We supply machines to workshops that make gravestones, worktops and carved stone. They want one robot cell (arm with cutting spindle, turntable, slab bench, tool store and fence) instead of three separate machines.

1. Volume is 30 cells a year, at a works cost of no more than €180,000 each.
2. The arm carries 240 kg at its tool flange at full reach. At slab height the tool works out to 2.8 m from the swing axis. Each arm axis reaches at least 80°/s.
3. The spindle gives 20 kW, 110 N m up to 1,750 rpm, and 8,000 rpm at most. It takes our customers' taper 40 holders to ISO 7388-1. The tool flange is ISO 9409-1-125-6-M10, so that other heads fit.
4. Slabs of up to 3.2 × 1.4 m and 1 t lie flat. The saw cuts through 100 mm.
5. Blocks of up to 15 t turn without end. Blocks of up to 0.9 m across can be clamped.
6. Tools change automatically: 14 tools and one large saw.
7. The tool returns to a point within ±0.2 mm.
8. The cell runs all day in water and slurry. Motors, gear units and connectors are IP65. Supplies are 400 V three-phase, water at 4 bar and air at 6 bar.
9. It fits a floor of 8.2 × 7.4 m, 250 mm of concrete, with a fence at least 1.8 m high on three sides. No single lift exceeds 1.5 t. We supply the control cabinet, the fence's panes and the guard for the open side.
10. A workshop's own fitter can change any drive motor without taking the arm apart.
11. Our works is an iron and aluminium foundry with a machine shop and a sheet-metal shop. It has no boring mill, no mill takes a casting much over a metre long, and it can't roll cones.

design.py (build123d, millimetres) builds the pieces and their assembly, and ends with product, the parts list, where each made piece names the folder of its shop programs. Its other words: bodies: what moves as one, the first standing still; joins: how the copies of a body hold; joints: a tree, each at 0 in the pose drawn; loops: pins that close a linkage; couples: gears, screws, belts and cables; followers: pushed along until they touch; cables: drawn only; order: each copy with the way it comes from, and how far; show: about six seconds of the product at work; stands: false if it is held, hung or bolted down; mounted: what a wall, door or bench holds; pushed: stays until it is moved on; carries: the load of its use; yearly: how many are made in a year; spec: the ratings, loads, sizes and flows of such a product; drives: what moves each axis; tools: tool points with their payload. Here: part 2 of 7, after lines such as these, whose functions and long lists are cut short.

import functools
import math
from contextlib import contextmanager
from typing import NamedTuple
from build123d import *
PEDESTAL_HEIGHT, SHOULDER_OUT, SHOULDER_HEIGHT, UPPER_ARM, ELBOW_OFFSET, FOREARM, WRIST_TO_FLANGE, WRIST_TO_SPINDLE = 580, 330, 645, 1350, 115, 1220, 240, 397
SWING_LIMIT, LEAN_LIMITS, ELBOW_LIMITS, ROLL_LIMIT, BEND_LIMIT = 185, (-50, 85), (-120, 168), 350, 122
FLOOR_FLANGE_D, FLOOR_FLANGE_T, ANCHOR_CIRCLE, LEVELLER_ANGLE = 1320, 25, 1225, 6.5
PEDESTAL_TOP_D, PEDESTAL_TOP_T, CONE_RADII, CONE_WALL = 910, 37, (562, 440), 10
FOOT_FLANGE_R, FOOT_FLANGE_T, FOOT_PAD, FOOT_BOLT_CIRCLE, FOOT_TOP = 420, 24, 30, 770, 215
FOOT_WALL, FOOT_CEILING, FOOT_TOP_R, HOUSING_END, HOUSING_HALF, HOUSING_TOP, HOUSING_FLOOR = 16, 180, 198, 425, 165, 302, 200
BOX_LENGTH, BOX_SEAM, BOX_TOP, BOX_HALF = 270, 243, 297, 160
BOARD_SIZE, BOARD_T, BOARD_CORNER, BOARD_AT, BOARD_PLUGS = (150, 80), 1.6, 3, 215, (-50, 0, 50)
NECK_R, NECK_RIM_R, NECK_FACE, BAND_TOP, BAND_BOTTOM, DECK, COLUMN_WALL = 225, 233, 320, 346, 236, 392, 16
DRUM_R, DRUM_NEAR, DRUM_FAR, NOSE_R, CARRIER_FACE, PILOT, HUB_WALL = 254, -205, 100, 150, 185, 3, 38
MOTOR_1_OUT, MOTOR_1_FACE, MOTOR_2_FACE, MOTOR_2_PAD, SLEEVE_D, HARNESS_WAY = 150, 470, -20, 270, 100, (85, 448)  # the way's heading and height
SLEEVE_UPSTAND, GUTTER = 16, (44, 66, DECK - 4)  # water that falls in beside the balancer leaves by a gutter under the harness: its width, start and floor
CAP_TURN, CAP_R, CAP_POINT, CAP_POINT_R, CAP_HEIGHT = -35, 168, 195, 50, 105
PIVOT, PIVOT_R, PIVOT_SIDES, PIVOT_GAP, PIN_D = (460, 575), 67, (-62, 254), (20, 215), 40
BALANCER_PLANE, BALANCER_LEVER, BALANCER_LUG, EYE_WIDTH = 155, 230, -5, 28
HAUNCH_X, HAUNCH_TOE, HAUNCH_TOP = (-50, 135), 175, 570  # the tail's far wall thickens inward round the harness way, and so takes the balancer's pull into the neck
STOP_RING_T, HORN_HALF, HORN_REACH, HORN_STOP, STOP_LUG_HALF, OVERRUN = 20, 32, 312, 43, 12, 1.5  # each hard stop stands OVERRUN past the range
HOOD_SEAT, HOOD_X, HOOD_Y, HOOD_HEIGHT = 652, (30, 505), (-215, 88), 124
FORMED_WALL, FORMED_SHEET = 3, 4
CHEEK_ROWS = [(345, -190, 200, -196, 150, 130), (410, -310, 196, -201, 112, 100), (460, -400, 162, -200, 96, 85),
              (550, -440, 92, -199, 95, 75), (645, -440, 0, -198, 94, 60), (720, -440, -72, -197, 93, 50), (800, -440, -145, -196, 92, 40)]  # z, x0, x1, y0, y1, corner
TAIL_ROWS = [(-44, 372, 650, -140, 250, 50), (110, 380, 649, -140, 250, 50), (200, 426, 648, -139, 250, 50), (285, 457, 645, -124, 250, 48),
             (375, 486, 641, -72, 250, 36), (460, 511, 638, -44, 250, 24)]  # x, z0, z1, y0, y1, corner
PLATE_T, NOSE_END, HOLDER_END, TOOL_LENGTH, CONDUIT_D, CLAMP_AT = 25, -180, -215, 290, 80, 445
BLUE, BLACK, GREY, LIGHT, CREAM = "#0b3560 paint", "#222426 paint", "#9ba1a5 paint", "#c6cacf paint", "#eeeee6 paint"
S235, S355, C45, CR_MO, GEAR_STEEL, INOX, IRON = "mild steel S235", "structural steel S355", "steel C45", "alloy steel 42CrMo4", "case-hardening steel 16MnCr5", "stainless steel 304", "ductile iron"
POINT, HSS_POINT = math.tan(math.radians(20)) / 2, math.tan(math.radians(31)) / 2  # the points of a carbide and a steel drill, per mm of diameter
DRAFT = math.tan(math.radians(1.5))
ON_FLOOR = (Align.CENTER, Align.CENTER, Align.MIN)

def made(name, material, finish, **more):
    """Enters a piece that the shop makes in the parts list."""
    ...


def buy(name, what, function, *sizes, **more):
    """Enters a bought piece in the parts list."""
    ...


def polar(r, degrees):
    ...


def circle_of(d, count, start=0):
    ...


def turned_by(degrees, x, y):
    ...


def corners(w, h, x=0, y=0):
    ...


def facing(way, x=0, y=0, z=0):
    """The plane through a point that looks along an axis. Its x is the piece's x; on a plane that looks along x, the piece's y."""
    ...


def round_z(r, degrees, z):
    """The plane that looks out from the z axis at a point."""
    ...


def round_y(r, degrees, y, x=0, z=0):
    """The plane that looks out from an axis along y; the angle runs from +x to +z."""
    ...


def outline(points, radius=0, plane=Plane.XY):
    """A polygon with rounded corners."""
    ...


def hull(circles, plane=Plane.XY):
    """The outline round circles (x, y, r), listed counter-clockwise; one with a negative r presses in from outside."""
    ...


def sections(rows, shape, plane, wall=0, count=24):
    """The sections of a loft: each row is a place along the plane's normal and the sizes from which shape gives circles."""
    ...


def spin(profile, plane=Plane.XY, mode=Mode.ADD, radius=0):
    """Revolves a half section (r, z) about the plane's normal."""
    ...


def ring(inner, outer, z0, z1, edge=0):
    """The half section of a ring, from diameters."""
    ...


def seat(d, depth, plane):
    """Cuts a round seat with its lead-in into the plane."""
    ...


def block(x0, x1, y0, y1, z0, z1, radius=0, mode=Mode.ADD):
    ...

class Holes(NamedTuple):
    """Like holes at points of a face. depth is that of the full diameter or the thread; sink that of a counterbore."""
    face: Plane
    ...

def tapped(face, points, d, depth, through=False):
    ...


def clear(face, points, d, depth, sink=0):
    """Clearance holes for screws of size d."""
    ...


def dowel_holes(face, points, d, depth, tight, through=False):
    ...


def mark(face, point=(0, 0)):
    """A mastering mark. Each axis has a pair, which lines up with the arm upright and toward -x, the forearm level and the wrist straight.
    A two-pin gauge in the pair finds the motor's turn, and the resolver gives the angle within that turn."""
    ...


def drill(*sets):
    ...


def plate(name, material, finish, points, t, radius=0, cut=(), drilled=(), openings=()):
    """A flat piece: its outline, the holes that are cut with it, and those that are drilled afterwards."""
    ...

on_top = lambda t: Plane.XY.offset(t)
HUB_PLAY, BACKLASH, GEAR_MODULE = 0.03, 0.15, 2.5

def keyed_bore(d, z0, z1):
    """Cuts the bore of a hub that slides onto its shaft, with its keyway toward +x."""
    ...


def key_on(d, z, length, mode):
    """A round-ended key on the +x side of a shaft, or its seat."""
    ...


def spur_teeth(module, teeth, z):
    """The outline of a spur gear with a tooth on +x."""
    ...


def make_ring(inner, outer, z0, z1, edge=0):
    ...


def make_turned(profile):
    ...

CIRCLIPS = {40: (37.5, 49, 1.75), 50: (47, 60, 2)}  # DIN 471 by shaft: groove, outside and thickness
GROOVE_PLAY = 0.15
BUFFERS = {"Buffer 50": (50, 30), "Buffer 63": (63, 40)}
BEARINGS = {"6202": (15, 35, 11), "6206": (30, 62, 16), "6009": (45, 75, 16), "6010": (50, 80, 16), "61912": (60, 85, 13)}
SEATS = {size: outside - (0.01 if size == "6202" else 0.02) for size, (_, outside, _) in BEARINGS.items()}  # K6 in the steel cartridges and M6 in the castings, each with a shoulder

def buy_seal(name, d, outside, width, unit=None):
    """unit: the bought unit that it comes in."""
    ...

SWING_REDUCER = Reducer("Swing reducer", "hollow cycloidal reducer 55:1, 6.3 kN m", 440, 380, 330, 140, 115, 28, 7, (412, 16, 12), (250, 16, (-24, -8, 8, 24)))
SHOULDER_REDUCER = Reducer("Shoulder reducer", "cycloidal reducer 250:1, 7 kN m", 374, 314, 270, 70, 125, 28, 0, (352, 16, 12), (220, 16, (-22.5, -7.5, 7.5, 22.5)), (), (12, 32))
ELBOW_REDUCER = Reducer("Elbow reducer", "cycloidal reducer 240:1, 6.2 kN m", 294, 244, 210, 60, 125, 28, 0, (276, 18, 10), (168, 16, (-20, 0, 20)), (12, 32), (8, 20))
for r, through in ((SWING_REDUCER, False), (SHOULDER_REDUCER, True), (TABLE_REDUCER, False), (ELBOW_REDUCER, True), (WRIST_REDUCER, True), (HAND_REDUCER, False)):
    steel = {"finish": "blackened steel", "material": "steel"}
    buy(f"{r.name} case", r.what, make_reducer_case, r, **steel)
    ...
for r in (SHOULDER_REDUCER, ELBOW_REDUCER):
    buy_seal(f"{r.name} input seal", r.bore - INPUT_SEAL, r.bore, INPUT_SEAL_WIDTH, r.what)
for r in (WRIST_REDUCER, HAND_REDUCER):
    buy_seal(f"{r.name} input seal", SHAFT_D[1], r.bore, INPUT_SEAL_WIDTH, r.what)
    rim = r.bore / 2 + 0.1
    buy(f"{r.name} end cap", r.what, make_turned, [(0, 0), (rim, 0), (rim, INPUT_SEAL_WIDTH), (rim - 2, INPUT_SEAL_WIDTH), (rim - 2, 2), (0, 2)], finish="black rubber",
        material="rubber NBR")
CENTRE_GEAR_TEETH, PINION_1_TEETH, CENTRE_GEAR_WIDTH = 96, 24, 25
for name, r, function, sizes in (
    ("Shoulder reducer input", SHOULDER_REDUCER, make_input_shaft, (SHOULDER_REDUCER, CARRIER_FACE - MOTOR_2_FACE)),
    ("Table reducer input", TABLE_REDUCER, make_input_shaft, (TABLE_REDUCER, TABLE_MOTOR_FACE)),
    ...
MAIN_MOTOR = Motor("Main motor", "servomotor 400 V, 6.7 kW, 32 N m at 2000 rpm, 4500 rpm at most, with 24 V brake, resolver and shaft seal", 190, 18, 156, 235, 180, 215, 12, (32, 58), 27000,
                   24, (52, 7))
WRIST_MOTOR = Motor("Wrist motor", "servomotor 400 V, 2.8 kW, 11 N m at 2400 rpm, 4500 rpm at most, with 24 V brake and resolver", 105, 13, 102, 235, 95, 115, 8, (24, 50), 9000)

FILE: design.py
def make_motor_housing(m):
    half, flute = m.body / 2, m.points[0][0] - m.bolt / 2 - 5
    with BuildPart() as housing:
        block(-m.flange / 2, m.flange / 2, -m.flange / 2, m.flange / 2, -m.flange_t, 0, 0.11 * m.flange)
        block(-half, half, -half, half, -m.length, -m.flange_t)
        for i, j in corners(2, 2):
            block(i * flute, i * m.body, j * flute, j * m.body, -m.length, -m.flange_t, 7, Mode.SUBTRACT)
        spin([(0, -m.length), (0.34 * m.body, -m.length), (0.3 * m.body, -m.length - 14, 4), (0, -m.length - 14)])
        spin(ring(0, m.spigot - 0.03, -1, 3.5, 0.5))
        for socket in m.sockets:
            spin(ring(0, 23, -2, 16), socket)
        bore, bearing = m.shaft[0] / 2 + 3.5, m.shaft[0] + 2
        spin([(0, 4), (bore, 4), (bore, 16 - m.shield), (bearing, 16 - m.shield), (bearing, -m.shield), (m.inside / 2, -m.shield), (m.inside / 2, 22 - m.length),
              (bearing, 22 - m.length), (bearing, -m.length - 10), (0, -m.length - 10)], mode=Mode.SUBTRACT)
        if m.seal:
            spin(ring(0, m.seal[0], -m.seal[1], 4), mode=Mode.SUBTRACT)
        drill(clear(Plane.XY, m.points, m.bolt, m.flange_t))
    return housing.part


def make_motor_rotor(m):
    d, length = m.shaft
    with BuildPart() as rotor:
        spin([(0, length), (d / 2 - 0.8, length), (d / 2, length - 0.8), (d / 2, 0), (d / 2 + 3, 0), (d / 2 + 3, -36), (0.3 * m.inside, -36), (0.3 * m.inside, 85 - m.length),
              (d / 2 + 3, 85 - m.length), (d / 2 + 3, -m.length - 6), (0, -m.length - 6)])
        key_on(d, 0.6 * length, 0.65 * length, Mode.ADD)
    return rotor.part


def plug_thread(socket, male):
    return {"male": male, "d": 23, "pitch": 1, "from": list(socket.offset(3).origin), "to": list(socket.offset(16).origin)}


for m in (MAIN_MOTOR, WRIST_MOTOR):
    journal, bearing = m.shaft[0] + 6.1, 2 * m.shaft[0] + 4
    buy(f"{m.name} housing", m.what, make_motor_housing, m, finish="#3a3d40 paint", grams=0.22 * m.grams, threads=[plug_thread(socket, True) for socket in m.sockets])
    buy(f"{m.name} stator", m.what, make_ring, 0.6 * m.inside + 1.6, m.inside, 75 - m.length, -26, finish="copper", grams=0.42 * m.grams)
    buy(f"{m.name} rotor", m.what, make_motor_rotor, m, finish="steel", grams=0.23 * m.grams)
    buy(f"{m.name} brake", m.what, make_ring, journal + 0.5, 0.8 * m.inside, 22 - m.length, 66 - m.length, 2, finish="blackened steel", grams=0.1 * m.grams)
    buy(f"{m.name} resolver", m.what, make_ring, journal + 0.5, bearing, -m.length - 10, 4 - m.length, finish="brass", grams=0.01 * m.grams)
    buy(f"{m.name} bearing", m.what, make_ring, journal, bearing, 0, 16, finish="steel", grams=0.01 * m.grams)
    if m.seal:
        buy_seal(f"{m.name} shaft seal", m.shaft[0] + 6, *m.seal, m.what)

PLUG_LENGTH, PLUG_SIDE = 34, facing("+X", z=28)
PLUG_NUT = [(0, 17), (11.5, 17), (11.5, 3), (14, 3), (14, 18), (11, 20)]


def make_angle_plug():
    with BuildPart() as plug:
        spin([*PLUG_NUT, (11, 39, 3), (0, 39)])
        spin(ring(0, 17, 0, PLUG_LENGTH, 1), PLUG_SIDE)
    return plug.part


buy("Plug", "keyed round plug M23 x 1, IP67", make_turned, [*PLUG_NUT, (10, PLUG_LENGTH), (0, PLUG_LENGTH)], finish="chrome", grams=90, threads=[plug_thread(Plane.XY, False)])
buy("Angle plug", "keyed round angle plug M23 x 1, IP67", make_angle_plug, finish="chrome", grams=110, threads=[plug_thread(Plane.XY, False)])


# ---------------------------------------------------------------- pedestal and foot
# A casting has three functions: its skin and its room, both with the machining stock that they are given, and the finished piece.

ANCHOR_POINTS = circle_of(ANCHOR_CIRCLE, 12, 15)
LEVELLER_POINTS = [p for side in (1, -1) for p in circle_of(ANCHOR_CIRCLE, 12, 15 + side * LEVELLER_ANGLE)]
FLANGE_TOP = facing("+Z", z=FLOOR_FLANGE_T)
FLOOR_FLANGE_HOLES = [clear(FLANGE_TOP, ANCHOR_POINTS, 20, FLOOR_FLANGE_T), tapped(FLANGE_TOP, LEVELLER_POINTS, 20, FLOOR_FLANGE_T, True)]
FOOT_BOLTS = circle_of(FOOT_BOLT_CIRCLE, 8, 22.5)
FOOT_BOLTS[0], FOOT_BOLTS[7] = polar(FOOT_BOLT_CIRCLE / 2, 34), polar(FOOT_BOLT_CIRCLE / 2, -34)  # beside the connection housing
FOOT_DOWELS = [(0, FOOT_BOLT_CIRCLE / 2), (0, -FOOT_BOLT_CIRCLE / 2)]
PEDESTAL_TOP_HOLES = [tapped(facing("+Z", z=PEDESTAL_TOP_T), FOOT_BOLTS, 24, PEDESTAL_TOP_T, True),
                      dowel_holes(facing("+Z", z=PEDESTAL_TOP_T), FOOT_DOWELS, 20, PEDESTAL_TOP_T, True, True)]
CONE_HEIGHT = PEDESTAL_HEIGHT - PEDESTAL_TOP_T - FLOOR_FLANGE_T
CONE_SLOPE = math.atan2(CONE_RADII[0] - CONE_RADII[1], CONE_HEIGHT)
CONE_KNUCKLE, CONE_OPENING = 20, 800  # the cone is spun, with a rounded shoulder under the top plate
PEDESTAL_OPENING = 570  # the harness hangs through it in a loop
WEEP_AT = CONE_HEIGHT - 24  # two holes at the foot of the cone's far side let water out
WEEP_HOLES = [Holes(Plane((*polar(CONE_RADII[1] + WEEP_AT * math.tan(CONE_SLOPE), a), WEEP_AT), z_dir=(*polar(1, a), -math.tan(CONE_SLOPE))), [(0, 0)], 25, CONE_WALL + 1)
              for a in (-60, -90)]


@made("Floor flange", S235, BLUE)
def make_floor_flange():
    with BuildPart() as flange:
        spin(ring(2 * CONE_RADII[0] - 90, FLOOR_FLANGE_D, 0, FLOOR_FLANGE_T))
        drill(*FLOOR_FLANGE_HOLES)
    return flange.part


def cone_inside():
    """The knuckle's corner and the rim on the inside of the cone, which is drawn with its top on z = 0."""
    across, down = CONE_WALL * math.cos(CONE_SLOPE), CONE_WALL * math.sin(CONE_SLOPE)
    return (CONE_RADII[1] - CONE_WALL * math.tan(math.pi / 4 - CONE_SLOPE / 2), CONE_WALL), (CONE_RADII[0] - across - down * math.tan(CONE_SLOPE), CONE_HEIGHT)


@made("Pedestal cone", S235, BLUE)
def make_pedestal_cone():
    knuckle, rim = cone_inside()
    outer_rim = (rim[0] + CONE_WALL * math.cos(CONE_SLOPE), rim[1] - CONE_WALL * math.sin(CONE_SLOPE))
    with BuildPart() as cone:
        spin([(CONE_OPENING / 2, 0), (CONE_RADII[1], 0, CONE_KNUCKLE + CONE_WALL), outer_rim, rim, (*knuckle, CONE_KNUCKLE), (CONE_OPENING / 2, CONE_WALL)])
        drill(*WEEP_HOLES)
    return cone.part


@made("Pedestal top", S235, BLUE)
def make_pedestal_top():
    with BuildPart() as top:
        spin(ring(PEDESTAL_OPENING, PEDESTAL_TOP_D, 0, PEDESTAL_TOP_T))
        drill(*PEDESTAL_TOP_HOLES)
    return top.part


def make_diamond_pin(d, length, shank):
    """Its shank is pressed in. Its head bears on two narrow lands toward x, so that the holes' pitch along y may be 0.2 out"""
    r, head = d / 2, d / 2 - 0.02
    with BuildPart() as pin:
        spin([(0, 0), (0.9 * r, 0), (1.001 * r, 0.1 * r), (1.001 * r, shank), (head, shank), (head, length - 0.4 * r), (0.8 * r, length), (0, length)])
        for side in (1, -1):
            relief = [(x * r, side * y * r) for x, y in ((0, 0.72), (1.2, 0.03), (1.2, 1.2), (-1.2, 1.2), (-1.2, 0.03))]
            extrude(outline(relief, 0, Plane.XY.offset(shank)), length - shank, mode=Mode.SUBTRACT)
    return pin.part


buy("Diamond pin", "hardened diamond locating pin 20 x 45, head 19.96", make_diamond_pin, 20, 45, 20, finish="steel", material="steel")
for d, length in (SHOULDER_REDUCER.case_dowel, ELBOW_REDUCER.case_dowel):
    buy(f"Diamond pin {d}x{length}", f"hardened diamond locating pin {d} x {length}, head {d - 0.04:g}", make_diamond_pin, d, length, length / 2, finish="steel", material="steel")

CONNECTOR_SCREWS = corners(2 * HOUSING_HALF - 44, 232, 0, 152)
CONNECTOR_FACE = facing("+X", HOUSING_END)
HORN_PAD = HORN_HALF + BUFFERS["Buffer 50"][1]


def swing_pad(side):
    """The drafted face in a front corner of the housing, on which a buffer waits for the stop ring's horn."""
    return Plane((*turned_by(side * HORN_STOP, HORN_REACH - 30, -side * HORN_PAD), HOUSING_FLOOR + 30), (*polar(1, side * HORN_STOP), 0), (*polar(1, side * (HORN_STOP + 90)), DRAFT))


# The swing's oil stands on a shaft seal round the cable sleeve, and drains along a groove under the carrier
SEAL_D, SEAL_WIDTH, SEAL_FLOOR, DRAIN_ANGLE, DRAIN_R, DRAIN_HEIGHT = 120, 12, FOOT_CEILING + 4, 120, 214, 202
DRAIN_GROOVE = (50, 150, 12, 198)  # its ends' radii, its width and its floor
DRAIN = Plane((*polar(DRAIN_R, DRAIN_ANGLE), DRAIN_HEIGHT), (*polar(1, DRAIN_ANGLE + 90), 0), (*polar(1, DRAIN_ANGLE), DRAFT))
HOUSING_BOLTS = [(x, side * y) for side in (1, -1) for x, y in ((246, 122), (268, 143))]  # painted bolts in the wall behind each buffer
FOOT_HOLES = {"pads": [clear(facing("+Z", z=FOOT_PAD), FOOT_BOLTS, 24, FOOT_PAD), dowel_holes(facing("+Z", z=FOOT_PAD), FOOT_DOWELS, 20, FOOT_PAD, False, True)],
              "top": [clear(facing("+Z", z=FOOT_TOP - PILOT), SWING_REDUCER.carrier_points, 16, FOOT_TOP - PILOT - FOOT_CEILING)],
              "sides": [*(tapped(swing_pad(side), [(0, 0)], 10, 15)._replace(point=HSS_POINT) for side in (1, -1)), tapped(CONNECTOR_FACE, CONNECTOR_SCREWS, 8, 13),
                        Holes(DRAIN, [(0, 0)], 6, DRAIN_R - DRAIN_GROOVE[1], False, point=HSS_POINT), tapped(DRAIN, [(0, 0)], 12, 13)._replace(point=HSS_POINT),
                        tapped(facing("+Z", z=HOUSING_TOP), HOUSING_BOLTS, 8, 18), mark(facing("+Z", NECK_RIM_R + 23, 0, HOUSING_TOP))]}  # its mate is the band's seam


def housing_section(inset, bottom):
    return outline([(inset - HOUSING_HALF - 8, bottom), (HOUSING_HALF + 8 - inset, bottom), (HOUSING_HALF - inset, HOUSING_TOP - inset),
                    (inset - HOUSING_HALF, HOUSING_TOP - inset)], 0, facing("+X", 100))


def horn_way(side, wall):
    """The notch in which the horn reaches its buffer, with a wall round it."""
    with BuildPart() as notch:
        extrude(outline(corners(300, 300), 0, swing_pad(side).offset(-wall)), 150)
        split(bisect_by=Plane.XY.offset(HOUSING_FLOOR - min(wall, FOOT_WALL)), keep=Keep.TOP)
    return notch.part


def foot_skin(stock=0, ground=0):
    with BuildPart() as housing:
        extrude(housing_section(0, 4), HOUSING_END + ground - 100)
        fillet(housing.edges().filter_by(Axis.X).group_by(Axis.Z)[-1], 14)
        spin([(0, HOUSING_FLOOR), (NECK_RIM_R + 12, HOUSING_FLOOR), (NECK_RIM_R + 16, HOUSING_TOP + 1), (0, HOUSING_TOP + 1)], mode=Mode.SUBTRACT)
        for side in (1, -1):
            add(horn_way(side, 0), mode=Mode.SUBTRACT)
    with BuildPart() as skin:
        grown = stock * math.tan(math.radians(2))
        extrude(outline(circle_of(2 * (FOOT_FLANGE_R + grown) / math.cos(math.pi / 8) - 20, 8, 22.5), 70 + grown, Plane.XY.offset(-stock)), FOOT_FLANGE_T + stock, taper=2)
        spin([(0, 10), (350, 10), (350, FOOT_FLANGE_T - 4), (318, FOOT_FLANGE_T + 2, 20), (245, 115, 300), (FOOT_TOP_R, FOOT_TOP), (0, FOOT_TOP)])
        spin([(0, FOOT_TOP - 1), (FOOT_TOP_R, FOOT_TOP - 1), (FOOT_TOP_R, FOOT_TOP), *[(FOOT_TOP_R - stock / 10, FOOT_TOP + stock)] * bool(stock), (0, FOOT_TOP + stock)])
        with Locations(*[(x, y, 10) for x, y in FOOT_BOLTS + FOOT_DOWELS]):
            Cone(25, 23, FOOT_PAD + ground - 10, align=ON_FLOOR)
        boss = [turned_by(DRAIN_ANGLE, *p) for p in corners(40, 30, DRAIN_R + 32 * DRAFT - 20)]
        extrude(outline(boss, 0, Plane.XY.offset(DRAIN_HEIGHT - 32)), 43, taper=1.5)
        add(housing.part)
    return skin.part


def foot_room():
    with BuildPart() as housing:
        extrude(housing_section(FOOT_WALL - 2, 20), HOUSING_END - 120)
        fillet(housing.edges().filter_by(Axis.X), 12)
        spin(ring(0, 2 * (NECK_RIM_R + 12 + FOOT_WALL), FOOT_CEILING, HOUSING_TOP), mode=Mode.SUBTRACT)
        for side in (1, -1):
            add(horn_way(side, 28), mode=Mode.SUBTRACT)
        extrude(outline(corners(2 * HOUSING_HALF - 80, 220, 0, 152), 20, facing("+X", HOUSING_END - 30)), 50)
    with BuildPart() as room:
        spin([(0, -20), (296, -20), (296, 24), (228, 108, 300), (188, FOOT_CEILING, 12), (0, FOOT_CEILING)])
        spin(ring(0, SLEEVE_D + 8, 100, FOOT_TOP + 20))
        add(housing.part)
    return room.part


@made("Foot", IRON, BLUE)
def make_foot():
    with BuildPart() as foot:
        add(foot_skin())
        add(foot_room(), mode=Mode.SUBTRACT)
        seat(SWING_REDUCER.carrier, PILOT, facing("+Z", z=FOOT_TOP))
        seat(SEAL_D, FOOT_TOP - PILOT - SEAL_FLOOR, facing("+Z", z=FOOT_TOP - PILOT))
        start, end, width, floor = DRAIN_GROOVE
        with BuildSketch(Plane.XY.offset(floor)), Locations(polar((start + end) / 2, DRAIN_ANGLE)):
            SlotCenterToCenter(end - start, width, rotation=DRAIN_ANGLE)
        extrude(amount=FOOT_TOP - floor, mode=Mode.SUBTRACT)
        drill(*(h for holes in FOOT_HOLES.values() for h in holes))
    return foot.part


buy_seal("Shaft seal", SLEEVE_D, SEAL_D, SEAL_WIDTH)

CONNECTOR_PLATE_T = 4
POWER_WAY, FEEDBACK_WAY, EARTH_STUD = (-45, 100), (55, 100), (100, 125)
POWER_CUTOUT, POWER_SCREWS = (112, 36), corners(130, 32, *POWER_WAY)  # for a bulkhead housing of size 24 B
BOARD_HOLES = [(x, y) for x in (-70, 0, 70) for y in (-35, 35)]
BOARD_POINTS = [(x, y + BOARD_AT) for x, y in BOARD_HOLES]


@made("Connector plate", S235, BLUE)
def make_connector_plate():
    with BuildPart() as plate:
        extrude(outline(corners(2 * HOUSING_HALF - 6, HOUSING_TOP - 8, 0, HOUSING_TOP / 2), 10), CONNECTOR_PLATE_T)
        top = Plane.XY.offset(CONNECTOR_PLATE_T)
        extrude(outline(corners(*POWER_CUTOUT, *POWER_WAY), 2), CONNECTOR_PLATE_T, mode=Mode.SUBTRACT)
        drill(clear(top, CONNECTOR_SCREWS, 8, CONNECTOR_PLATE_T), clear(top, [EARTH_STUD], 6, CONNECTOR_PLATE_T), Holes(top, [FEEDBACK_WAY], 33, CONNECTOR_PLATE_T),
              *CONNECTOR_PLATE_THREADS)
    return plate.part


CONNECTOR_PLATE_THREADS = [tapped(Plane.XY.offset(CONNECTOR_PLATE_T), points, d, CONNECTOR_PLATE_T, True) for points, d in ((BOARD_POINTS, 3), (POWER_SCREWS, 4))]
STANDOFF, SOCKET_SHANK = 12, 18


def make_standoff():
    with BuildPart() as standoff:
        extrude(outline(circle_of(6.3, 6)), STANDOFF)
        spin(ring(0, 3, -CONNECTOR_PLATE_T, 0))
        spin(ring(0, 3, 4, STANDOFF), mode=Mode.SUBTRACT)
    return standoff.part


def make_bulkhead_socket():
    with BuildPart() as socket:
        spin([(0, -SOCKET_SHANK), (16, -SOCKET_SHANK), (16, 0), (22, 0), (22, 5), (17, 5), (17, 34), (11, 34), (11, 20), (0, 20)])
    return socket.part


POWER_FLANGE_T, POWER_SOCKET_TOP, POWER_PLUG_TOP = 5, 28, 100


def make_power_socket():
    with BuildPart() as socket:
        extrude(outline(corners(140, 43), 3), POWER_FLANGE_T)
        extrude(outline(corners(120, 43), 3), POWER_SOCKET_TOP)
        extrude(outline(corners(POWER_CUTOUT[0] - 2, POWER_CUTOUT[1] - 2), 2), -SOCKET_SHANK)
        drill(clear(Plane.XY.offset(POWER_FLANGE_T), [(x - POWER_WAY[0], y - POWER_WAY[1]) for x, y in POWER_SCREWS], 4, POWER_FLANGE_T))
    return socket.part


def make_power_plug():
    with BuildPart() as plug:
        extrude(outline(corners(120, 43), 3, Plane.XY.offset(POWER_SOCKET_TOP)), POWER_PLUG_TOP - POWER_SOCKET_TOP - 16, taper=1)
        spin(ring(0, 38, POWER_PLUG_TOP - 17, POWER_PLUG_TOP, 1))
    return plug.part


def make_nut(d, across, height):
    with BuildPart() as nut:
        extrude(outline(circle_of(across / math.cos(math.pi / 6), 6)), height)
        Hole(d / 2)
    return nut.part


LUG_T, LUG_MOUTH = 1, (0, -20, 3.5)


def make_earth_lug():
    with BuildPart() as lug:
        extrude(hull([(0, 0, 6), (0, -12, 3)]), LUG_T)
        spin(ring(0, 6, 9, -LUG_MOUTH[1]), facing("-Y", z=LUG_MOUTH[2]))
        drill(Holes(Plane.XY.offset(LUG_T), [(0, 0)], 6.4, LUG_T))
    return lug.part


buy("Standoff", "hexagon spacer M3 x 12, male and female", make_standoff, finish="brass", grams=2,
    threads=[{"male": True, "d": 3, "pitch": 0.5, "from": [0, 0, 0], "to": [0, 0, -CONNECTOR_PLATE_T]},
             {"male": False, "d": 3, "pitch": 0.5, "from": [0, 0, STANDOFF], "to": [0, 0, 4]}])
buy("Bulkhead socket", "keyed bulkhead connector M32 x 1.5, IP67", make_bulkhead_socket, finish="zinc steel", grams=160,
    threads=[{"male": True, "d": 32, "pitch": 1.5, "from": [0, 0, 0], "to": [0, 0, -SOCKET_SHANK]}])
POWER_CONNECTOR = "modular power connector, size 24 B, with six modules of three 40 A and two brake contacts, IP65"
buy("Power socket", POWER_CONNECTOR, make_power_socket, finish="grey paint", grams=420)
buy("Power plug", POWER_CONNECTOR, make_power_plug, finish="grey paint", grams=560)
buy("Earth disc", "earthing contact disc 6.4 x 28 x 2", make_ring, 6.4, 28, 0, 2, finish="chrome", grams=9)
buy("Earth lug", "serrated ring lug M6 for 10 mm2", make_earth_lug, finish="copper", grams=4)
buy("Nut M6", "ISO4032 M6", make_nut, 6, 10, 5.2, finish="zinc steel")
buy("Socket nut", "lock nut M32 x 1.5", make_nut, 32, 36, 5, finish="zinc steel", grams=14, threads=[{"male": False, "d": 32, "pitch": 1.5, "from": [0, 0, 0], "to": [0, 0, 5]}])


@made("Resolver board", "FR4", "#1d6b3a plastic")
def make_resolver_board():
    with BuildPart() as board:
        extrude(outline(corners(*BOARD_SIZE), BOARD_CORNER), BOARD_T)
        drill(Holes(Plane.XY.offset(BOARD_T), BOARD_HOLES, 3.2, BOARD_T))
    return board.part


BOX_FITTING, BOX_GLAND, BOX_WALL = (205, -50), (60, 112), 2
GASKET_T, UPSTAND_HALF, UPSTAND_TOP = 2, BOX_HALF - 7, BOX_TOP - 12
BOX_EARTHS = [facing("+Z", 130, -110, 20), facing("-Z", 90, -110, BOX_TOP - 16)]  # studs in the box and in its lid
BOX_ACCESS, TERMINALS = [p for p in CONNECTOR_SCREWS if p[1] < BOX_SEAM], (BOX_LENGTH - 80, BOX_LENGTH - 50)
BOX_LID_SCREWS = corners(BOX_LENGTH - 30, 2 * BOX_HALF - 30, BOX_LENGTH / 2)
# A closed-cell gasket runs round the box's back and round its window. Four spacers let the screws press it from 3 to 2, and a frame keeps the wall flat
BOX_WINDOW, BOX_FRAME, BOX_SPACER, WINDOW_GASKET_T = corners(250, 90, 0, 100), (12, 45, 160), (14, 2), 3
BOX_DRAIN = tapped(facing("-Z", 200, 120, -3), [(0, 0)], 10, 9 + BOX_WALL, True)
GASKET_HALF = [(BOX_HALF - 3, 20), (BOX_HALF - 3, BOX_SEAM - 20), (UPSTAND_HALF, BOX_SEAM - 4), (UPSTAND_HALF, UPSTAND_TOP - 2)]
plate("Window gasket", "foam", "black rubber", GASKET_HALF + [(-x, y) for x, y in GASKET_HALF[::-1]], WINDOW_GASKET_T, 4,
      [Holes(on_top(WINDOW_GASKET_T), CONNECTOR_SCREWS, BOX_SPACER[0] + 0.5, WINDOW_GASKET_T)],
      openings=[lambda: outline(BOX_WINDOW, 10), lambda: outline(corners(250, 108, 0, BOX_FRAME[2] + 54), 10)])


def box_wall(z0, z1, inside_to):
    block(0, BOX_LENGTH, -BOX_HALF, BOX_HALF, z0, z1, 5)
    block(BOX_WALL, BOX_LENGTH - BOX_WALL, BOX_WALL - BOX_HALF, BOX_HALF - BOX_WALL, *inside_to, 3, Mode.SUBTRACT)


def earth_boss(face, height):
    spin(ring(0, 14, -height, 0), face)
    drill(earth_thread(face))


earth_thread = lambda face: tapped(face, [(0, 0)], 6, 8.5)


def make_service_box():
    with BuildPart() as box:
        box_wall(6, BOX_SEAM, (6 + BOX_WALL, BOX_SEAM))
        block(0, BOX_WALL, -UPSTAND_HALF, UPSTAND_HALF, BOX_SEAM - 1, UPSTAND_TOP)
        block(1.5, BOX_WALL + BOX_FRAME[0], 1.5 - BOX_HALF, BOX_HALF - 1.5, *BOX_FRAME[1:])
        for y, z in CONNECTOR_SCREWS:
            spin(ring(0, BOX_SPACER[0], -BOX_SPACER[1], 1), facing("+X", 0, y, z))
        spin(ring(0, 22, -BOX_DRAIN.depth, 0), BOX_DRAIN.face)
        earth_boss(BOX_EARTHS[0], 13)
        for x, y in BOX_LID_SCREWS:
            block(x - 14, x + 14, y - 14, y + 14, BOX_SEAM - 22, BOX_SEAM)
        drill(tapped(facing("+Z", z=BOX_SEAM), BOX_LID_SCREWS, 6, 16), clear(facing("+X", BOX_WALL), CONNECTOR_SCREWS, 8, BOX_WALL + BOX_SPACER[1]),
              BOX_DRAIN, Holes(facing("+X", BOX_LENGTH), [BOX_GLAND], 36, BOX_WALL),
              Holes(facing("+X", BOX_LENGTH), BOX_ACCESS, 18, BOX_WALL))
        extrude(outline(BOX_WINDOW, 10, facing("+X")), BOX_WALL + BOX_FRAME[0], mode=Mode.SUBTRACT)
    return box.part


def make_terminal_block():
    with BuildPart() as terminals:
        block(TERMINALS[0] + 12, TERMINALS[1] - 12, BOX_GLAND[0] - 30, BOX_GLAND[0] + 30, 6 + BOX_WALL, BOX_GLAND[1] - 20)
        block(*TERMINALS, BOX_GLAND[0] - 45, BOX_GLAND[0] + 45, BOX_GLAND[1] - 20, BOX_GLAND[1] + 20, 2)
    return terminals.part


def make_box_gasket():
    """Drawn as thick as it is before the lid presses it."""
    with BuildPart() as gasket:
        box_wall(BOX_SEAM, BOX_SEAM + 1.2 * GASKET_T, (BOX_SEAM, BOX_TOP))
        block(0, BOX_WALL, -UPSTAND_HALF - GASKET_T, UPSTAND_HALF + GASKET_T, BOX_SEAM, UPSTAND_TOP + 1.2 * GASKET_T)
        block(0, BOX_WALL, -UPSTAND_HALF, UPSTAND_HALF, BOX_SEAM, UPSTAND_TOP, mode=Mode.SUBTRACT)
    return gasket.part


def make_service_box_lid():
    with BuildPart() as lid:
        box_wall(BOX_SEAM + GASKET_T, BOX_TOP, (BOX_SEAM, BOX_TOP - BOX_WALL))
        block(-1, BOX_WALL + 1, -UPSTAND_HALF - GASKET_T, UPSTAND_HALF + GASKET_T, BOX_SEAM, UPSTAND_TOP + GASKET_T, 0, Mode.SUBTRACT)
        earth_boss(BOX_EARTHS[1], 15)
        with Locations(*[(x, y, BOX_SEAM) for x, y in BOX_LID_SCREWS]):
            Cylinder(7.5, BOX_TOP - BOX_SEAM - 1, align=ON_FLOOR)
        top = facing("+Z", z=BOX_TOP)
        drill(clear(top, BOX_LID_SCREWS, 6, BOX_TOP - BOX_SEAM, 8), Holes(top, [BOX_FITTING], CONDUIT_D + 8, BOX_WALL))
    return lid.part


ELBOW_RISE, SPINDLE_CABLE_D, HOSE_HEADING = 66, 21, 35
# Water for the wheel and for the saw, air for the tool's release and for the spindle's seal: diameter, place in the elbow's side entry (up, aside) and colour
HOSES = {"wheel": (16, 10, 0, "blue plastic"), "saw": (16, -10, 0, "blue plastic"), "release": (8, 9, -15, "black plastic"), "seal": (8, -9, -15, "black plastic")}


def make_conduit_elbow(rise, mouths, sealed=False, spigot=8):
    """A conduit's fitting: it stands on z = 0 with its spigot in a plate, and has its mouths at the height rise.
    A sealed one has a floor with a gland for the cables, a drain over that floor, and a side entry for the hoses."""
    r = CONDUIT_D / 2
    with BuildPart() as elbow:
        spin([(0, -spigot), (r + 3.4, -spigot), (r + 4.5, -BOX_WALL - 0.1), (r + 3.9, -BOX_WALL - 0.1), (r + 3.9, 0), (0, 0)])
        spin([(0, 0), (r + 22, 0), (r + 22, 22), (r + 16, 26), (r + 16, rise), (0, rise)])
        with Locations((0, 0, rise)):
            Sphere(r + 19)
        for mouth in mouths:
            spin(ring(0, CONDUIT_D + 20, 0, 66, 3), facing(mouth, z=rise))
        if sealed:
            spin(ring(0, 48, 0, 68, 2), round_z(0, HOSE_HEADING, rise))
            drill(*(Holes(round_z(68, HOSE_HEADING, rise), [(up, -y)], d + 0.4, 68) for d, up, y, _ in HOSES.values()), Holes(round_z(r + 22, 90, 11), [(0, 0)], 8, 25),
                  Holes(Plane.XY.offset(8), [(0, 0)], SPINDLE_CABLE_D + 0.2, 8 + spigot))
        spin(ring(0, CONDUIT_D + 3, 8 if sealed else -spigot, rise), mode=Mode.SUBTRACT)
        for mouth in mouths:
            spin(ring(0, CONDUIT_D + 2, 0, 66), facing(mouth, z=rise), Mode.SUBTRACT)
        with Locations((0, 0, rise)):
            Sphere(r + 13, mode=Mode.SUBTRACT)
    return elbow.part


ENCLOSURE = "steel terminal enclosure 270 x 320 x 290, IP66, with gasket, earth studs and terminals"

buy("Service box", ENCLOSURE, make_service_box, finish=LIGHT, material="steel",
    threads=tapped(facing("+Z", z=BOX_SEAM), BOX_LID_SCREWS, 6, 16).threads() + earth_thread(BOX_EARTHS[0]).threads() + BOX_DRAIN.threads())
buy("Box gasket", ENCLOSURE, make_box_gasket, finish="black rubber", material="rubber EPDM")
buy("Terminal block", ENCLOSURE, make_terminal_block, finish="grey plastic", material="PA6")
buy("Blanking plug", "snap-in blanking plug, 18 hole", make_turned, [(7, -6), (8.6, -6), (9.3, -BOX_WALL - 0.1), (8.9, -BOX_WALL - 0.1), (8.9, 0), (12, 0), (11, 2), (0, 2), (0, 0),
                                                                     (7.5, 0)], finish="grey plastic", material="PA6")
buy("Service box lid", ENCLOSURE, make_service_box_lid, finish=LIGHT, material="steel",
    threads=earth_thread(BOX_EARTHS[1]).threads())
buy("Conduit elbow", "snap-in elbow fitting for corrugated conduit NW70, with sealed cable entry, hose entry and drain", make_conduit_elbow, ELBOW_RISE, ["+Y"], True,
    finish="black plastic", material="PA6", grams=480)
buy("Conduit swivel", "snap-in corner fitting for corrugated conduit NW70", make_conduit_elbow, ELBOW_RISE, ["-X", "+Y"], finish="black plastic", material="PA6", grams=480)


# ---------------------------------------------------------------- column

class Wedge(NamedTuple):
    """A cast stop about an axis along y through (x, z). At the level y its flanks lie back inside the rays at angle + spread and angle - spread."""
    angle: float
    spread: float
    ends: tuple  # where the flanks begin and end, along the rays
    y: float
    back: float = 0
    x: float = 0
    z: float = 0

    def build(self, y0, y1, mode=Mode.ADD):
        """It narrows from y0 to y1."""
        grown, onward = DRAFT * abs(self.y - y0), 1 if y1 > y0 else -1
        points = [turned_by(self.angle + side * self.spread, t, side * (grown - self.back)) for side in (-1, 1) for t in (self.ends[0] - grown, self.ends[1] + grown)[::-side]]
        extrude(outline([(u, -onward * v) for u, v in points], 0, facing("+Y" if onward > 0 else "-Y", self.x, y0, self.z)), abs(y1 - y0), taper=1.5, mode=mode)

    def pads(self):
        """The middle of each flank of a wedge that narrows toward +y."""
        flanks = [(turned_by(self.angle + side * self.spread, sum(self.ends) / 2, -side * self.back), polar(1, self.angle + side * (self.spread + 90))) for side in (1, -1)]
        return [Plane((self.x + u, self.y, self.z + v), (b, 0, -a), (a, DRAFT, b)) for (u, v), (a, b) in flanks]

    def holes(self, y0, mark_at):
        """For a buffer on each flank, and a mark on the back of a wedge that rises from y0."""
        grown = DRAFT * (self.y - y0)
        r = turned_by(self.spread, self.ends[1] + grown, grown - self.back)[0] - DRAFT * (mark_at - y0)
        return [*(tapped(pad, [(0, 0)], 10, 15)._replace(point=HSS_POINT) for pad in self.pads()), mark(round_y(r + 0.5, self.angle, mark_at, self.x, self.z))]


# A wedge on the column carries the shoulder's two buffers, and one on the forearm the elbow's; lugs on the upper arm meet them
SHOULDER_STOP = Wedge(215, 26, (155, 223), 150, BUFFERS["Buffer 63"][1], -SHOULDER_OUT, SHOULDER_HEIGHT)
ELBOW_STOP = Wedge(270 - sum(ELBOW_LIMITS) / 2 - 90, 24.5, (145, 195), 213, BUFFERS["Buffer 50"][1], 0, -ELBOW_OFFSET)
SHOULDER_AT = (-SHOULDER_OUT, 0, SHOULDER_HEIGHT)
on_shoulder = lambda axis, y: facing(axis, -SHOULDER_OUT, y, SHOULDER_HEIGHT)
on_pivot = lambda axis, y: facing(axis, PIVOT[0], y, PIVOT[1])
CAP_SCREWS = [polar(CAP_R + 14, CAP_TURN + a) for a in (75, 128, 180, 232, 285)]
HOOD_PLATE_SCREWS = [(70, -122), (250, -116), (400, -38), (470, 4)]
PIN_COVER_SCREWS = circle_of(72, 4, 45)
BAND_ANGLES, BAND_PAD = (20, 110, 200, 290), 2
BAND_SCREWS = [round_z(NECK_RIM_R, a, (NECK_FACE + BAND_TOP) / 2) for a in BAND_ANGLES]
SWING_FILLER, PINION_BEARING_AT, PINION_ROOM, PINION_WAY = facing("+Z", -100, 140, DECK + 6), 374, 92, 72
FORKLIFT_POINTS, FORKLIFT_FACE, FORKLIFT_THREAD, FORKLIFT_BOSS = corners(100, 104, -33, 494), -204, 32, (42, 50)  # each takes the 30 mm shank of a DIN 580 eye
COLUMN_HOLES = [tapped(facing("-Z", z=NECK_FACE), SWING_REDUCER.case_points, 12, 22), tapped(facing("+Z", MOTOR_1_OUT, 0, MOTOR_1_FACE), MAIN_MOTOR.points, 12, 18),
                tapped(on_shoulder("+Y", CARRIER_FACE), SHOULDER_REDUCER.carrier_points, 16, 26),
                tapped(on_shoulder("-Y", MOTOR_2_FACE), circle_of(MAIN_MOTOR.bolt_circle, 4, 45 + CAP_TURN), 12, 18),
                tapped(on_shoulder("-Y", DRUM_NEAR), CAP_SCREWS, 5, 9), *(tapped(on_pivot(*side), PIN_COVER_SCREWS, 8, 16) for side in zip(("-Y", "+Y"), PIVOT_SIDES)),
                tapped(facing("+Z", z=HOOD_SEAT), HOOD_PLATE_SCREWS, 8, 14),
                tapped(facing("-Y", y=FORKLIFT_FACE), FORKLIFT_POINTS, 20, FORKLIFT_THREAD), *(tapped(face, [(0, 0)], 5, 9) for face in BAND_SCREWS),
                tapped(SWING_FILLER, [(0, 0)], 16, 32, True), *SHOULDER_STOP.holes(DRUM_FAR - 10, CARRIER_FACE - 9)]


def crowned(a0, a1, y0, y1, r):
    """A rounded box across the parting y = 0, from a0 to a1, with a crown on each side for draft."""
    near, far = 0.035 * (-y0 - r), 0.035 * (y1 - r)
    return [(a1 - r - near, y0 + r, r), (a1 - r, 0, r), (a1 - r - far, y1 - r, r), (a0 + r + far, y1 - r, r), (a0 + r, 0, r), (a0 + r + near, y0 + r, r)]


def cheek_section(x0, x1, y0, y1, r):
    return crowned(x0, x1, y0, y1, min(r, y1 - 10, -y0 - 10))


def tail_section(z0, z1, y0, y1, r):
    return [(y, z, radius) for z, y, radius in crowned(z0, z1, y0, y1, r)][::-1]


def barrel(plane, r, y0, y1, parting=0, edge=0, mode=Mode.ADD):
    """A drum along the plane's normal, widest at the parting."""
    ends = [(r - DRAFT * abs(y - parting), y, *([edge] if edge else [])) for y in (y0, y1)]
    spin([(0, y0), ends[0], *([(r, parting)] if y0 < parting < y1 else []), ends[1], (0, y1)], plane, mode)


def stock_pad(face, r, stock):
    spin([(0, -1), (r, -1), (r, 0), (r - stock / 10, stock), (0, stock)], face)


def teardrop(grow, plane):
    """The outline of the shoulder cap."""
    return hull([(0, 0, CAP_R + grow), (*polar(CAP_POINT, CAP_TURN), CAP_POINT_R + grow)], plane)


def column_skin(stock=0, ground=0):
    with BuildPart() as skin:
        loft(sections(CHEEK_ROWS, cheek_section, Plane.XY))
        loft(sections(TAIL_ROWS, tail_section, Plane.YZ))
        spin([(0, NECK_FACE - stock), (NECK_RIM_R - BAND_PAD, NECK_FACE - stock), (NECK_RIM_R - BAND_PAD, BAND_TOP + 2), (NECK_R, BAND_TOP + 6), (NECK_R - 1, DECK + 6, 14),
              (0, DECK + 6)])
        for a in BAND_ANGLES:
            spin(ring(0, 140, NECK_FACE + 6, BAND_TOP - 2), facing("+Z", *polar(NECK_RIM_R - 70, a)))
        spin(ring(0, PINION_ROOM + 2 * COLUMN_WALL + 4, DECK - 10, MOTOR_1_FACE - 20), facing("+Z", MOTOR_1_OUT))
        barrel(on_shoulder("+Y", 0), DRUM_R + 4, DRUM_NEAR, DRUM_FAR, edge=5)
        if stock:
            stock_pad(on_shoulder("-Y", DRUM_NEAR), DRUM_R - 1 + DRAFT * DRUM_NEAR, stock)
        barrel(on_shoulder("+Y", 0), NOSE_R + 4, DRUM_FAR - 10, CARRIER_FACE + PILOT + stock)
        barrel(on_pivot("+Y", 0), PIVOT_R + 3, *PIVOT_SIDES, edge=4)
        SHOULDER_STOP._replace(ends=(120, SHOULDER_STOP.ends[1])).build(DRUM_FAR - 10, CARRIER_FACE - 1)
        for x, z in FORKLIFT_POINTS:
            spin([(0, -90), (26, -90), (18, 0), (0, 0)], facing("-Y", x, FORKLIFT_FACE, z))
        for x, y in HOOD_PLATE_SCREWS:
            spin(ring(0, 24, HOOD_SEAT - 26, HOOD_SEAT + ground), facing("+Z", x, y))
    return skin.part


def column_room(stock=0, ground=0):
    wall = COLUMN_WALL
    with BuildPart() as room:
        loft(sections(CHEEK_ROWS[1:], cheek_section, Plane.XY, wall))
        loft(sections(TAIL_ROWS, tail_section, Plane.YZ, wall))
        barrel(on_shoulder("+Y", 0), DRUM_R + 4 - wall, DRUM_NEAR + wall + 1, DRUM_FAR - wall - 1, edge=10)
        barrel(on_shoulder("+Y", 0), NOSE_R - wall - 2, DRUM_FAR - 30, CARRIER_FACE - HUB_WALL, edge=10)
        extrude(outline([(30, -100), (262, -98), (420, 14), (470, 24), (470, 214), (-90, 214), (-90, 102), (30, 102)], 12, Plane.XY.offset(590)), 90)
        block(-90, -30, 104, 214, DECK + 14, 600, 10)
        spin([(0, -2 * wall), (MOTOR_2_PAD / 2, -2 * wall), (MOTOR_2_PAD / 2 + 30, -wall - 4), (DRUM_R - 8, -wall - 4), (DRUM_R - 8, -4), (MOTOR_2_PAD / 2, -4),
              (MOTOR_2_PAD / 2, stock), (0, stock)], on_shoulder("-Y", MOTOR_2_FACE), Mode.SUBTRACT)
        barrel(on_pivot("+Y", 0), PIVOT_R + 2, -60, 270, mode=Mode.SUBTRACT)
        block(PIVOT[0] - 80, PIVOT[0] + 90, PIVOT_GAP[0] + ground, PIVOT_GAP[1] - ground, 470, 680)
        spin(ring(0, 2 * NECK_R - 20, NECK_FACE, DECK), mode=Mode.SUBTRACT)
        spin(ring(0, PINION_ROOM + 2 * COLUMN_WALL, DECK - 10, MOTOR_1_FACE - 10), facing("+Z", MOTOR_1_OUT), Mode.SUBTRACT)
        far_wall = TAIL_ROWS[0][4] - wall / 2
        extrude(outline([(HAUNCH_TOE, DECK - 10), (far_wall, DECK - 10), (far_wall, HAUNCH_TOP)], 0, Plane.YZ.offset(HAUNCH_X[0])), HAUNCH_X[1] - HAUNCH_X[0], mode=Mode.SUBTRACT)
        block(MOTOR_1_OUT - 98, MOTOR_1_OUT + 98, -98, 98, MOTOR_1_FACE - 28, MOTOR_1_FACE + ground, 20, Mode.SUBTRACT)
        for x, y in HOOD_PLATE_SCREWS:
            spin(ring(0, 26, HOOD_SEAT - 27, HOOD_SEAT + ground + 1), facing("+Z", x, y), Mode.SUBTRACT)
        for x, z in FORKLIFT_POINTS:
            spin(ring(0, FORKLIFT_BOSS[0], -FORKLIFT_BOSS[1], 0), facing("-Y", x, FORKLIFT_FACE, z), Mode.SUBTRACT)
        extrude(teardrop(-12, on_shoulder("-Y", DRUM_NEAR + 30)), 50)
        spin(ring(0, 70, MOTOR_2_FACE - 10, CARRIER_FACE + 20), on_shoulder("+Y", 0))
        spin([(0, NECK_FACE - 20), (SWING_REDUCER.body / 2 - 4, NECK_FACE - 20), (SWING_REDUCER.body / 2 - 4, DECK - 26, 8), (0, DECK - 26)])
        spin(ring(0, SLEEVE_D - 2 * stock, NECK_FACE, DECK))
        spin(ring(0, SLEEVE_D + 36, DECK, DECK + 30))
        spin(ring(0, PINION_WAY, NECK_FACE + 20, MOTOR_1_FACE), facing("+Z", MOTOR_1_OUT))
        spin(ring(0, PINION_ROOM, PINION_BEARING_AT + 18, MOTOR_1_FACE + 10), facing("+Z", MOTOR_1_OUT))
        spin(ring(0, PIN_D - 2 * stock, -80, 280), on_pivot("+Y", 0))
        spin(ring(0, 58, 120, 300), round_z(0, *HARNESS_WAY))
        width, start, floor = GUTTER
        extrude(outline([(floor, -width / 2), (HARNESS_WAY[1], -width / 2), (HARNESS_WAY[1], width / 2), (floor, width / 2)], 5, round_z(start, HARNESS_WAY[0], 0)), 300 - start)
    return room.part


@made("Column", IRON, BLUE)
def make_column():
    with BuildPart() as column:
        add(column_skin())
        add(column_room(), mode=Mode.SUBTRACT)
        seat(SWING_REDUCER.body, SWING_REDUCER.rear_pilot + 1, facing("-Z", z=NECK_FACE))
        seat(MAIN_MOTOR.spigot, 4, facing("+Z", MOTOR_1_OUT, 0, MOTOR_1_FACE))
        seat(SEATS["6010"], 18, facing("+Z", MOTOR_1_OUT, 0, PINION_BEARING_AT + 18))
        seat(MAIN_MOTOR.spigot, 4, on_shoulder("-Y", MOTOR_2_FACE))
        seat(SHOULDER_REDUCER.carrier, PILOT, on_shoulder("+Y", CARRIER_FACE + PILOT))
        drill(*COLUMN_HOLES)
    return column.part


CABLE_SLEEVE = ring(SLEEVE_D - 8, SLEEVE_D + 0.08, SEAL_FLOOR - 2, DECK + SLEEVE_UPSTAND, 0.8)


@made("Cable sleeve", C45, "steel")
def make_cable_sleeve():
    return make_turned(CABLE_SLEEVE)


# The pinion runs in a bearing of its own just over its teeth, and hangs on it by a circlip
PINION_1_FROM, PINION_1_TIP, PINION_1_TOP = FOOT_TOP - PILOT + SWING_REDUCER.length + 5, GEAR_MODULE * (PINION_1_TEETH / 2 + 1), MOTOR_1_FACE - 8
PINION_CLIP_AT = PINION_BEARING_AT + BEARINGS["6010"][2]
PINION_1_HUB = [(16, PINION_1_FROM + CENTRE_GEAR_WIDTH), (26.75, PINION_1_FROM + CENTRE_GEAR_WIDTH), (26.75, PINION_BEARING_AT), (25.005, PINION_BEARING_AT),
                (25.005, PINION_CLIP_AT + 6), (24.8, PINION_CLIP_AT + 7), (24.8, PINION_1_TOP), (16, PINION_1_TOP)]


def clip_groove(d, z0):
    groove, _, t = CIRCLIPS[d]
    return ring(groove, d + 2, z0, z0 + t + GROOVE_PLAY)


@made("Swing pinion", GEAR_STEEL, "steel")
def make_swing_pinion():
    with BuildPart() as gear:
        extrude(spur_teeth(GEAR_MODULE, PINION_1_TEETH, PINION_1_FROM), CENTRE_GEAR_WIDTH, dir=(0, 0, 1))
        spin(PINION_1_HUB)
        spin(clip_groove(50, PINION_CLIP_AT), mode=Mode.SUBTRACT)
        keyed_bore(32, PINION_1_FROM, PINION_1_TOP)
    return gear.part


# The stop ring lies on the foot and trails the column. Its horn stays at a buffer while the column turns on, until a dog meets the lug
STOP_RING_R, STOP_LUG_T, DOG_T, DOG_GRIP, DOG_R = (SWING_REDUCER.body / 2 + 0.5, NECK_RIM_R + 3), 40, 50, 23, (193, 229)
STOP_RING_PLAY = SWING_LIMIT + OVERRUN - (180 - HORN_STOP)
DOG_SCREWS = [polar(SWING_REDUCER.case_bolts[0] / 2, a) for a in (-22.5, 0, 22.5)]
DOG_ANGLE = 101.25  # from the column's front, under three of the reducer's screws
DOG_HOLES = clear(on_top(DOG_T), DOG_SCREWS, 12, DOG_T, DOG_T - DOG_GRIP)


def sector(radii, half):
    """Part of a ring, to each side of +x."""
    with BuildSketch() as sketch:
        Circle(radii[1])
        Circle(radii[0], mode=Mode.SUBTRACT)
        add(outline([(0, 0), polar(2 * radii[1], -half), polar(2 * radii[1], half)]), mode=Mode.INTERSECT)
    return sketch.sketch


@made("Stop ring", S355, BLACK)
def make_stop_ring():
    with BuildPart() as piece:
        with BuildSketch():
            Circle(STOP_RING_R[1])
            add(outline(corners(HORN_REACH, 2 * HORN_HALF, HORN_REACH / 2), 6))
            Circle(STOP_RING_R[0], mode=Mode.SUBTRACT)
        extrude(amount=STOP_RING_T)
    return piece.part


@made("Stop lug", S355, BLACK)
def make_stop_lug():
    with BuildPart() as lug:
        extrude(sector(DOG_R, STOP_LUG_HALF), STOP_LUG_T)
    return lug.part


@made("Stop dog", S355, BLACK)
def make_stop_dog():
    with BuildPart() as dog:
        extrude(sector(DOG_R, DOG_ANGLE - STOP_RING_PLAY - STOP_LUG_HALF), DOG_T)
        drill(DOG_HOLES)
    return dog.part


BAND_T, BAND_GAP = 3, 1
BAND_HOLES = [clear(face.offset(BAND_T), [(0, 0)], 5, BAND_T + 1) for face in BAND_SCREWS]


@made("Swing band", S235, BLACK)
def make_swing_band():
    with BuildPart() as band:
        with BuildSketch(Plane.XZ.rotated((0, 0, BAND_GAP / 2))) as section:
            add(outline(ring(2 * NECK_RIM_R, 2 * (NECK_RIM_R + BAND_T), BAND_BOTTOM, BAND_TOP)))
        revolve(section.sketch, Axis.Z, 360 - BAND_GAP)
        drill(*BAND_HOLES)
    return band.part


CAP_ROWS = [(0, 0), (24, 2), (46, 9), (66, 22), (82, 40), (94, 64), (102, 96), (CAP_HEIGHT, 134)]  # height, and how far the outline has drawn in
CAP_FLANGE, CAP_WALL = 26, 3.3
CAP_HOLES = clear(Plane.XY.offset(CAP_WALL), CAP_SCREWS, 5, CAP_WALL)


def cap_body(inset):
    """The shoulder cap's dome, drawn in by inset."""
    rows = []
    for k, (z, draw) in enumerate(CAP_ROWS):
        (z0, d0), (z1, d1) = CAP_ROWS[max(k - 1, 0)], CAP_ROWS[min(k + 1, len(CAP_ROWS) - 1)]
        lean = math.atan2(d1 - d0, z1 - z0) if 0 < k < len(CAP_ROWS) - 1 else math.pi / 2 * (k > 0)
        r = CAP_R - draw - inset * math.cos(lean)
        share = (CAP_R - draw) / CAP_R
        rows.append(hull([(0, 0, r), (*polar(CAP_POINT * share, CAP_TURN), CAP_POINT_R * share - inset * math.cos(lean))], Plane.XY.offset(z - inset * math.sin(lean))))
    with BuildPart() as body:
        loft(rows)
    return body.part


def cap_rim():
    return hull([(0, 0, CAP_R + CAP_FLANGE), (*polar(CAP_POINT, CAP_TURN), CAP_POINT_R + 6)])


@made("Shoulder cap", "ABS", "#1c1d1f plastic")
def make_shoulder_cap():
    with BuildPart() as cap:
        add(cap_body(0))
        extrude(cap_rim(), CAP_WALL)
        add(cap_body(CAP_WALL), mode=Mode.SUBTRACT)
        drill(CAP_HOLES)
    return cap.part


RING_T = 3


@made("Shoulder ring", S235, "#2b2d2f paint")
def make_shoulder_ring():
    with BuildPart() as plate:
        with BuildSketch():
            Circle(DRUM_R + 2)
            add(hull([(0, 0, CAP_R + 3), (*polar(CAP_POINT + 40, CAP_TURN), CAP_POINT_R + 36)]), mode=Mode.SUBTRACT)
        extrude(amount=RING_T)
        fillet(plate.edges().filter_by(Axis.Z).filter_by(lambda e: math.hypot(e.center().X, e.center().Y) > DRUM_R and e.center().X > 0), 2.5)
        drill(clear(Plane.XY.offset(RING_T), CAP_SCREWS, 5, RING_T))
    return plate.part


HOOD_PLATE_T, HOOD_FLANGE, HOOD_CORNER, HOOD_EDGE = 4, 18, 45, 22
HOOD_DOME_Y, HOOD_DOME_R, HOOD_DOME_RISE = -36, 130, 36  # a dome over the swing's motor
HOOD_SCREWS = [(x, HOOD_Y[0] - 10) for x in (90, 270, 450)] + [(x, HOOD_Y[1] + 10) for x in (375, 450)]
HOOD_PLATE_HOLES = tapped(Plane.XY.offset(HOOD_PLATE_T), HOOD_SCREWS, 4, HOOD_PLATE_T, True)
HOOD_HOLES = clear(Plane.XY.offset(FORMED_WALL), HOOD_SCREWS, 4, FORMED_WALL)


@made("Hood plate", S235, BLACK)
def make_hood_plate():
    near, far = HOOD_Y[0] - 40, HOOD_Y[1] + HOOD_FLANGE + 2
    with BuildPart() as plate:
        extrude(outline([(-145, near), (545, near), (545, far), (350, far), (350, -52), (266, -102), (8, -102), (8, DRUM_NEAR - 14), (-145, DRUM_NEAR - 14)], 6), HOOD_PLATE_T)
        drill(clear(Plane.XY.offset(HOOD_PLATE_T), HOOD_PLATE_SCREWS, 8, HOOD_PLATE_T), HOOD_PLATE_HOLES)
    return plate.part


def hood_body(inset):
    with BuildPart() as body:
        (x0, x1), (y0, y1) = HOOD_X, HOOD_Y
        extrude(outline([(x0 + inset, y0 + inset), (x1 - inset, y0 + inset), (x1 - inset, y1 - inset), (x0 + inset, y1 - inset)], HOOD_CORNER - inset), HOOD_HEIGHT - inset,
                taper=3)
        fillet(body.faces().sort_by(Axis.Z)[-1].edges(), HOOD_EDGE - inset)
        with BuildSketch(facing("-Y", MOTOR_1_OUT, HOOD_DOME_Y, HOOD_HEIGHT + HOOD_DOME_RISE - HOOD_DOME_R)):
            Circle(HOOD_DOME_R - inset)
            with Locations((0, HOOD_DOME_R - HOOD_DOME_RISE - inset - 1)):
                Rectangle(HOOD_DOME_R, HOOD_DOME_R, align=Align.MIN, mode=Mode.INTERSECT)
        revolve(axis=Axis((MOTOR_1_OUT, HOOD_DOME_Y, 0), (0, 0, 1)))
    return body.part


@made("Motor hood", "ABS", "#2a2c2e plastic")
def make_motor_hood():
    with BuildPart() as hood:
        add(hood_body(0))
        block(HOOD_X[0] - HOOD_FLANGE, HOOD_X[1] + HOOD_FLANGE, HOOD_Y[0] - HOOD_FLANGE, HOOD_Y[1] + HOOD_FLANGE, 0, FORMED_WALL)
        add(hood_body(FORMED_WALL), mode=Mode.SUBTRACT)
        drill(HOOD_HOLES)
    return hood.part


# ---------------------------------------------------------------- balancer

PIN_LENGTH, PIN_PLAY, PIN_COVER_T = PIVOT_SIDES[1] - PIVOT_SIDES[0] - 0.5, 0.04, 8
# The lever pin slides in from behind, its countersunk head under the hub's cover; the rod's bearing stands between its shoulder and a circlip
EYE_NEAR, EYE_FAR, LEVER_PIN_D, LEVER_SINK = BALANCER_PLANE - EYE_WIDTH / 2, BALANCER_PLANE + EYE_WIDTH / 2, 45, 53
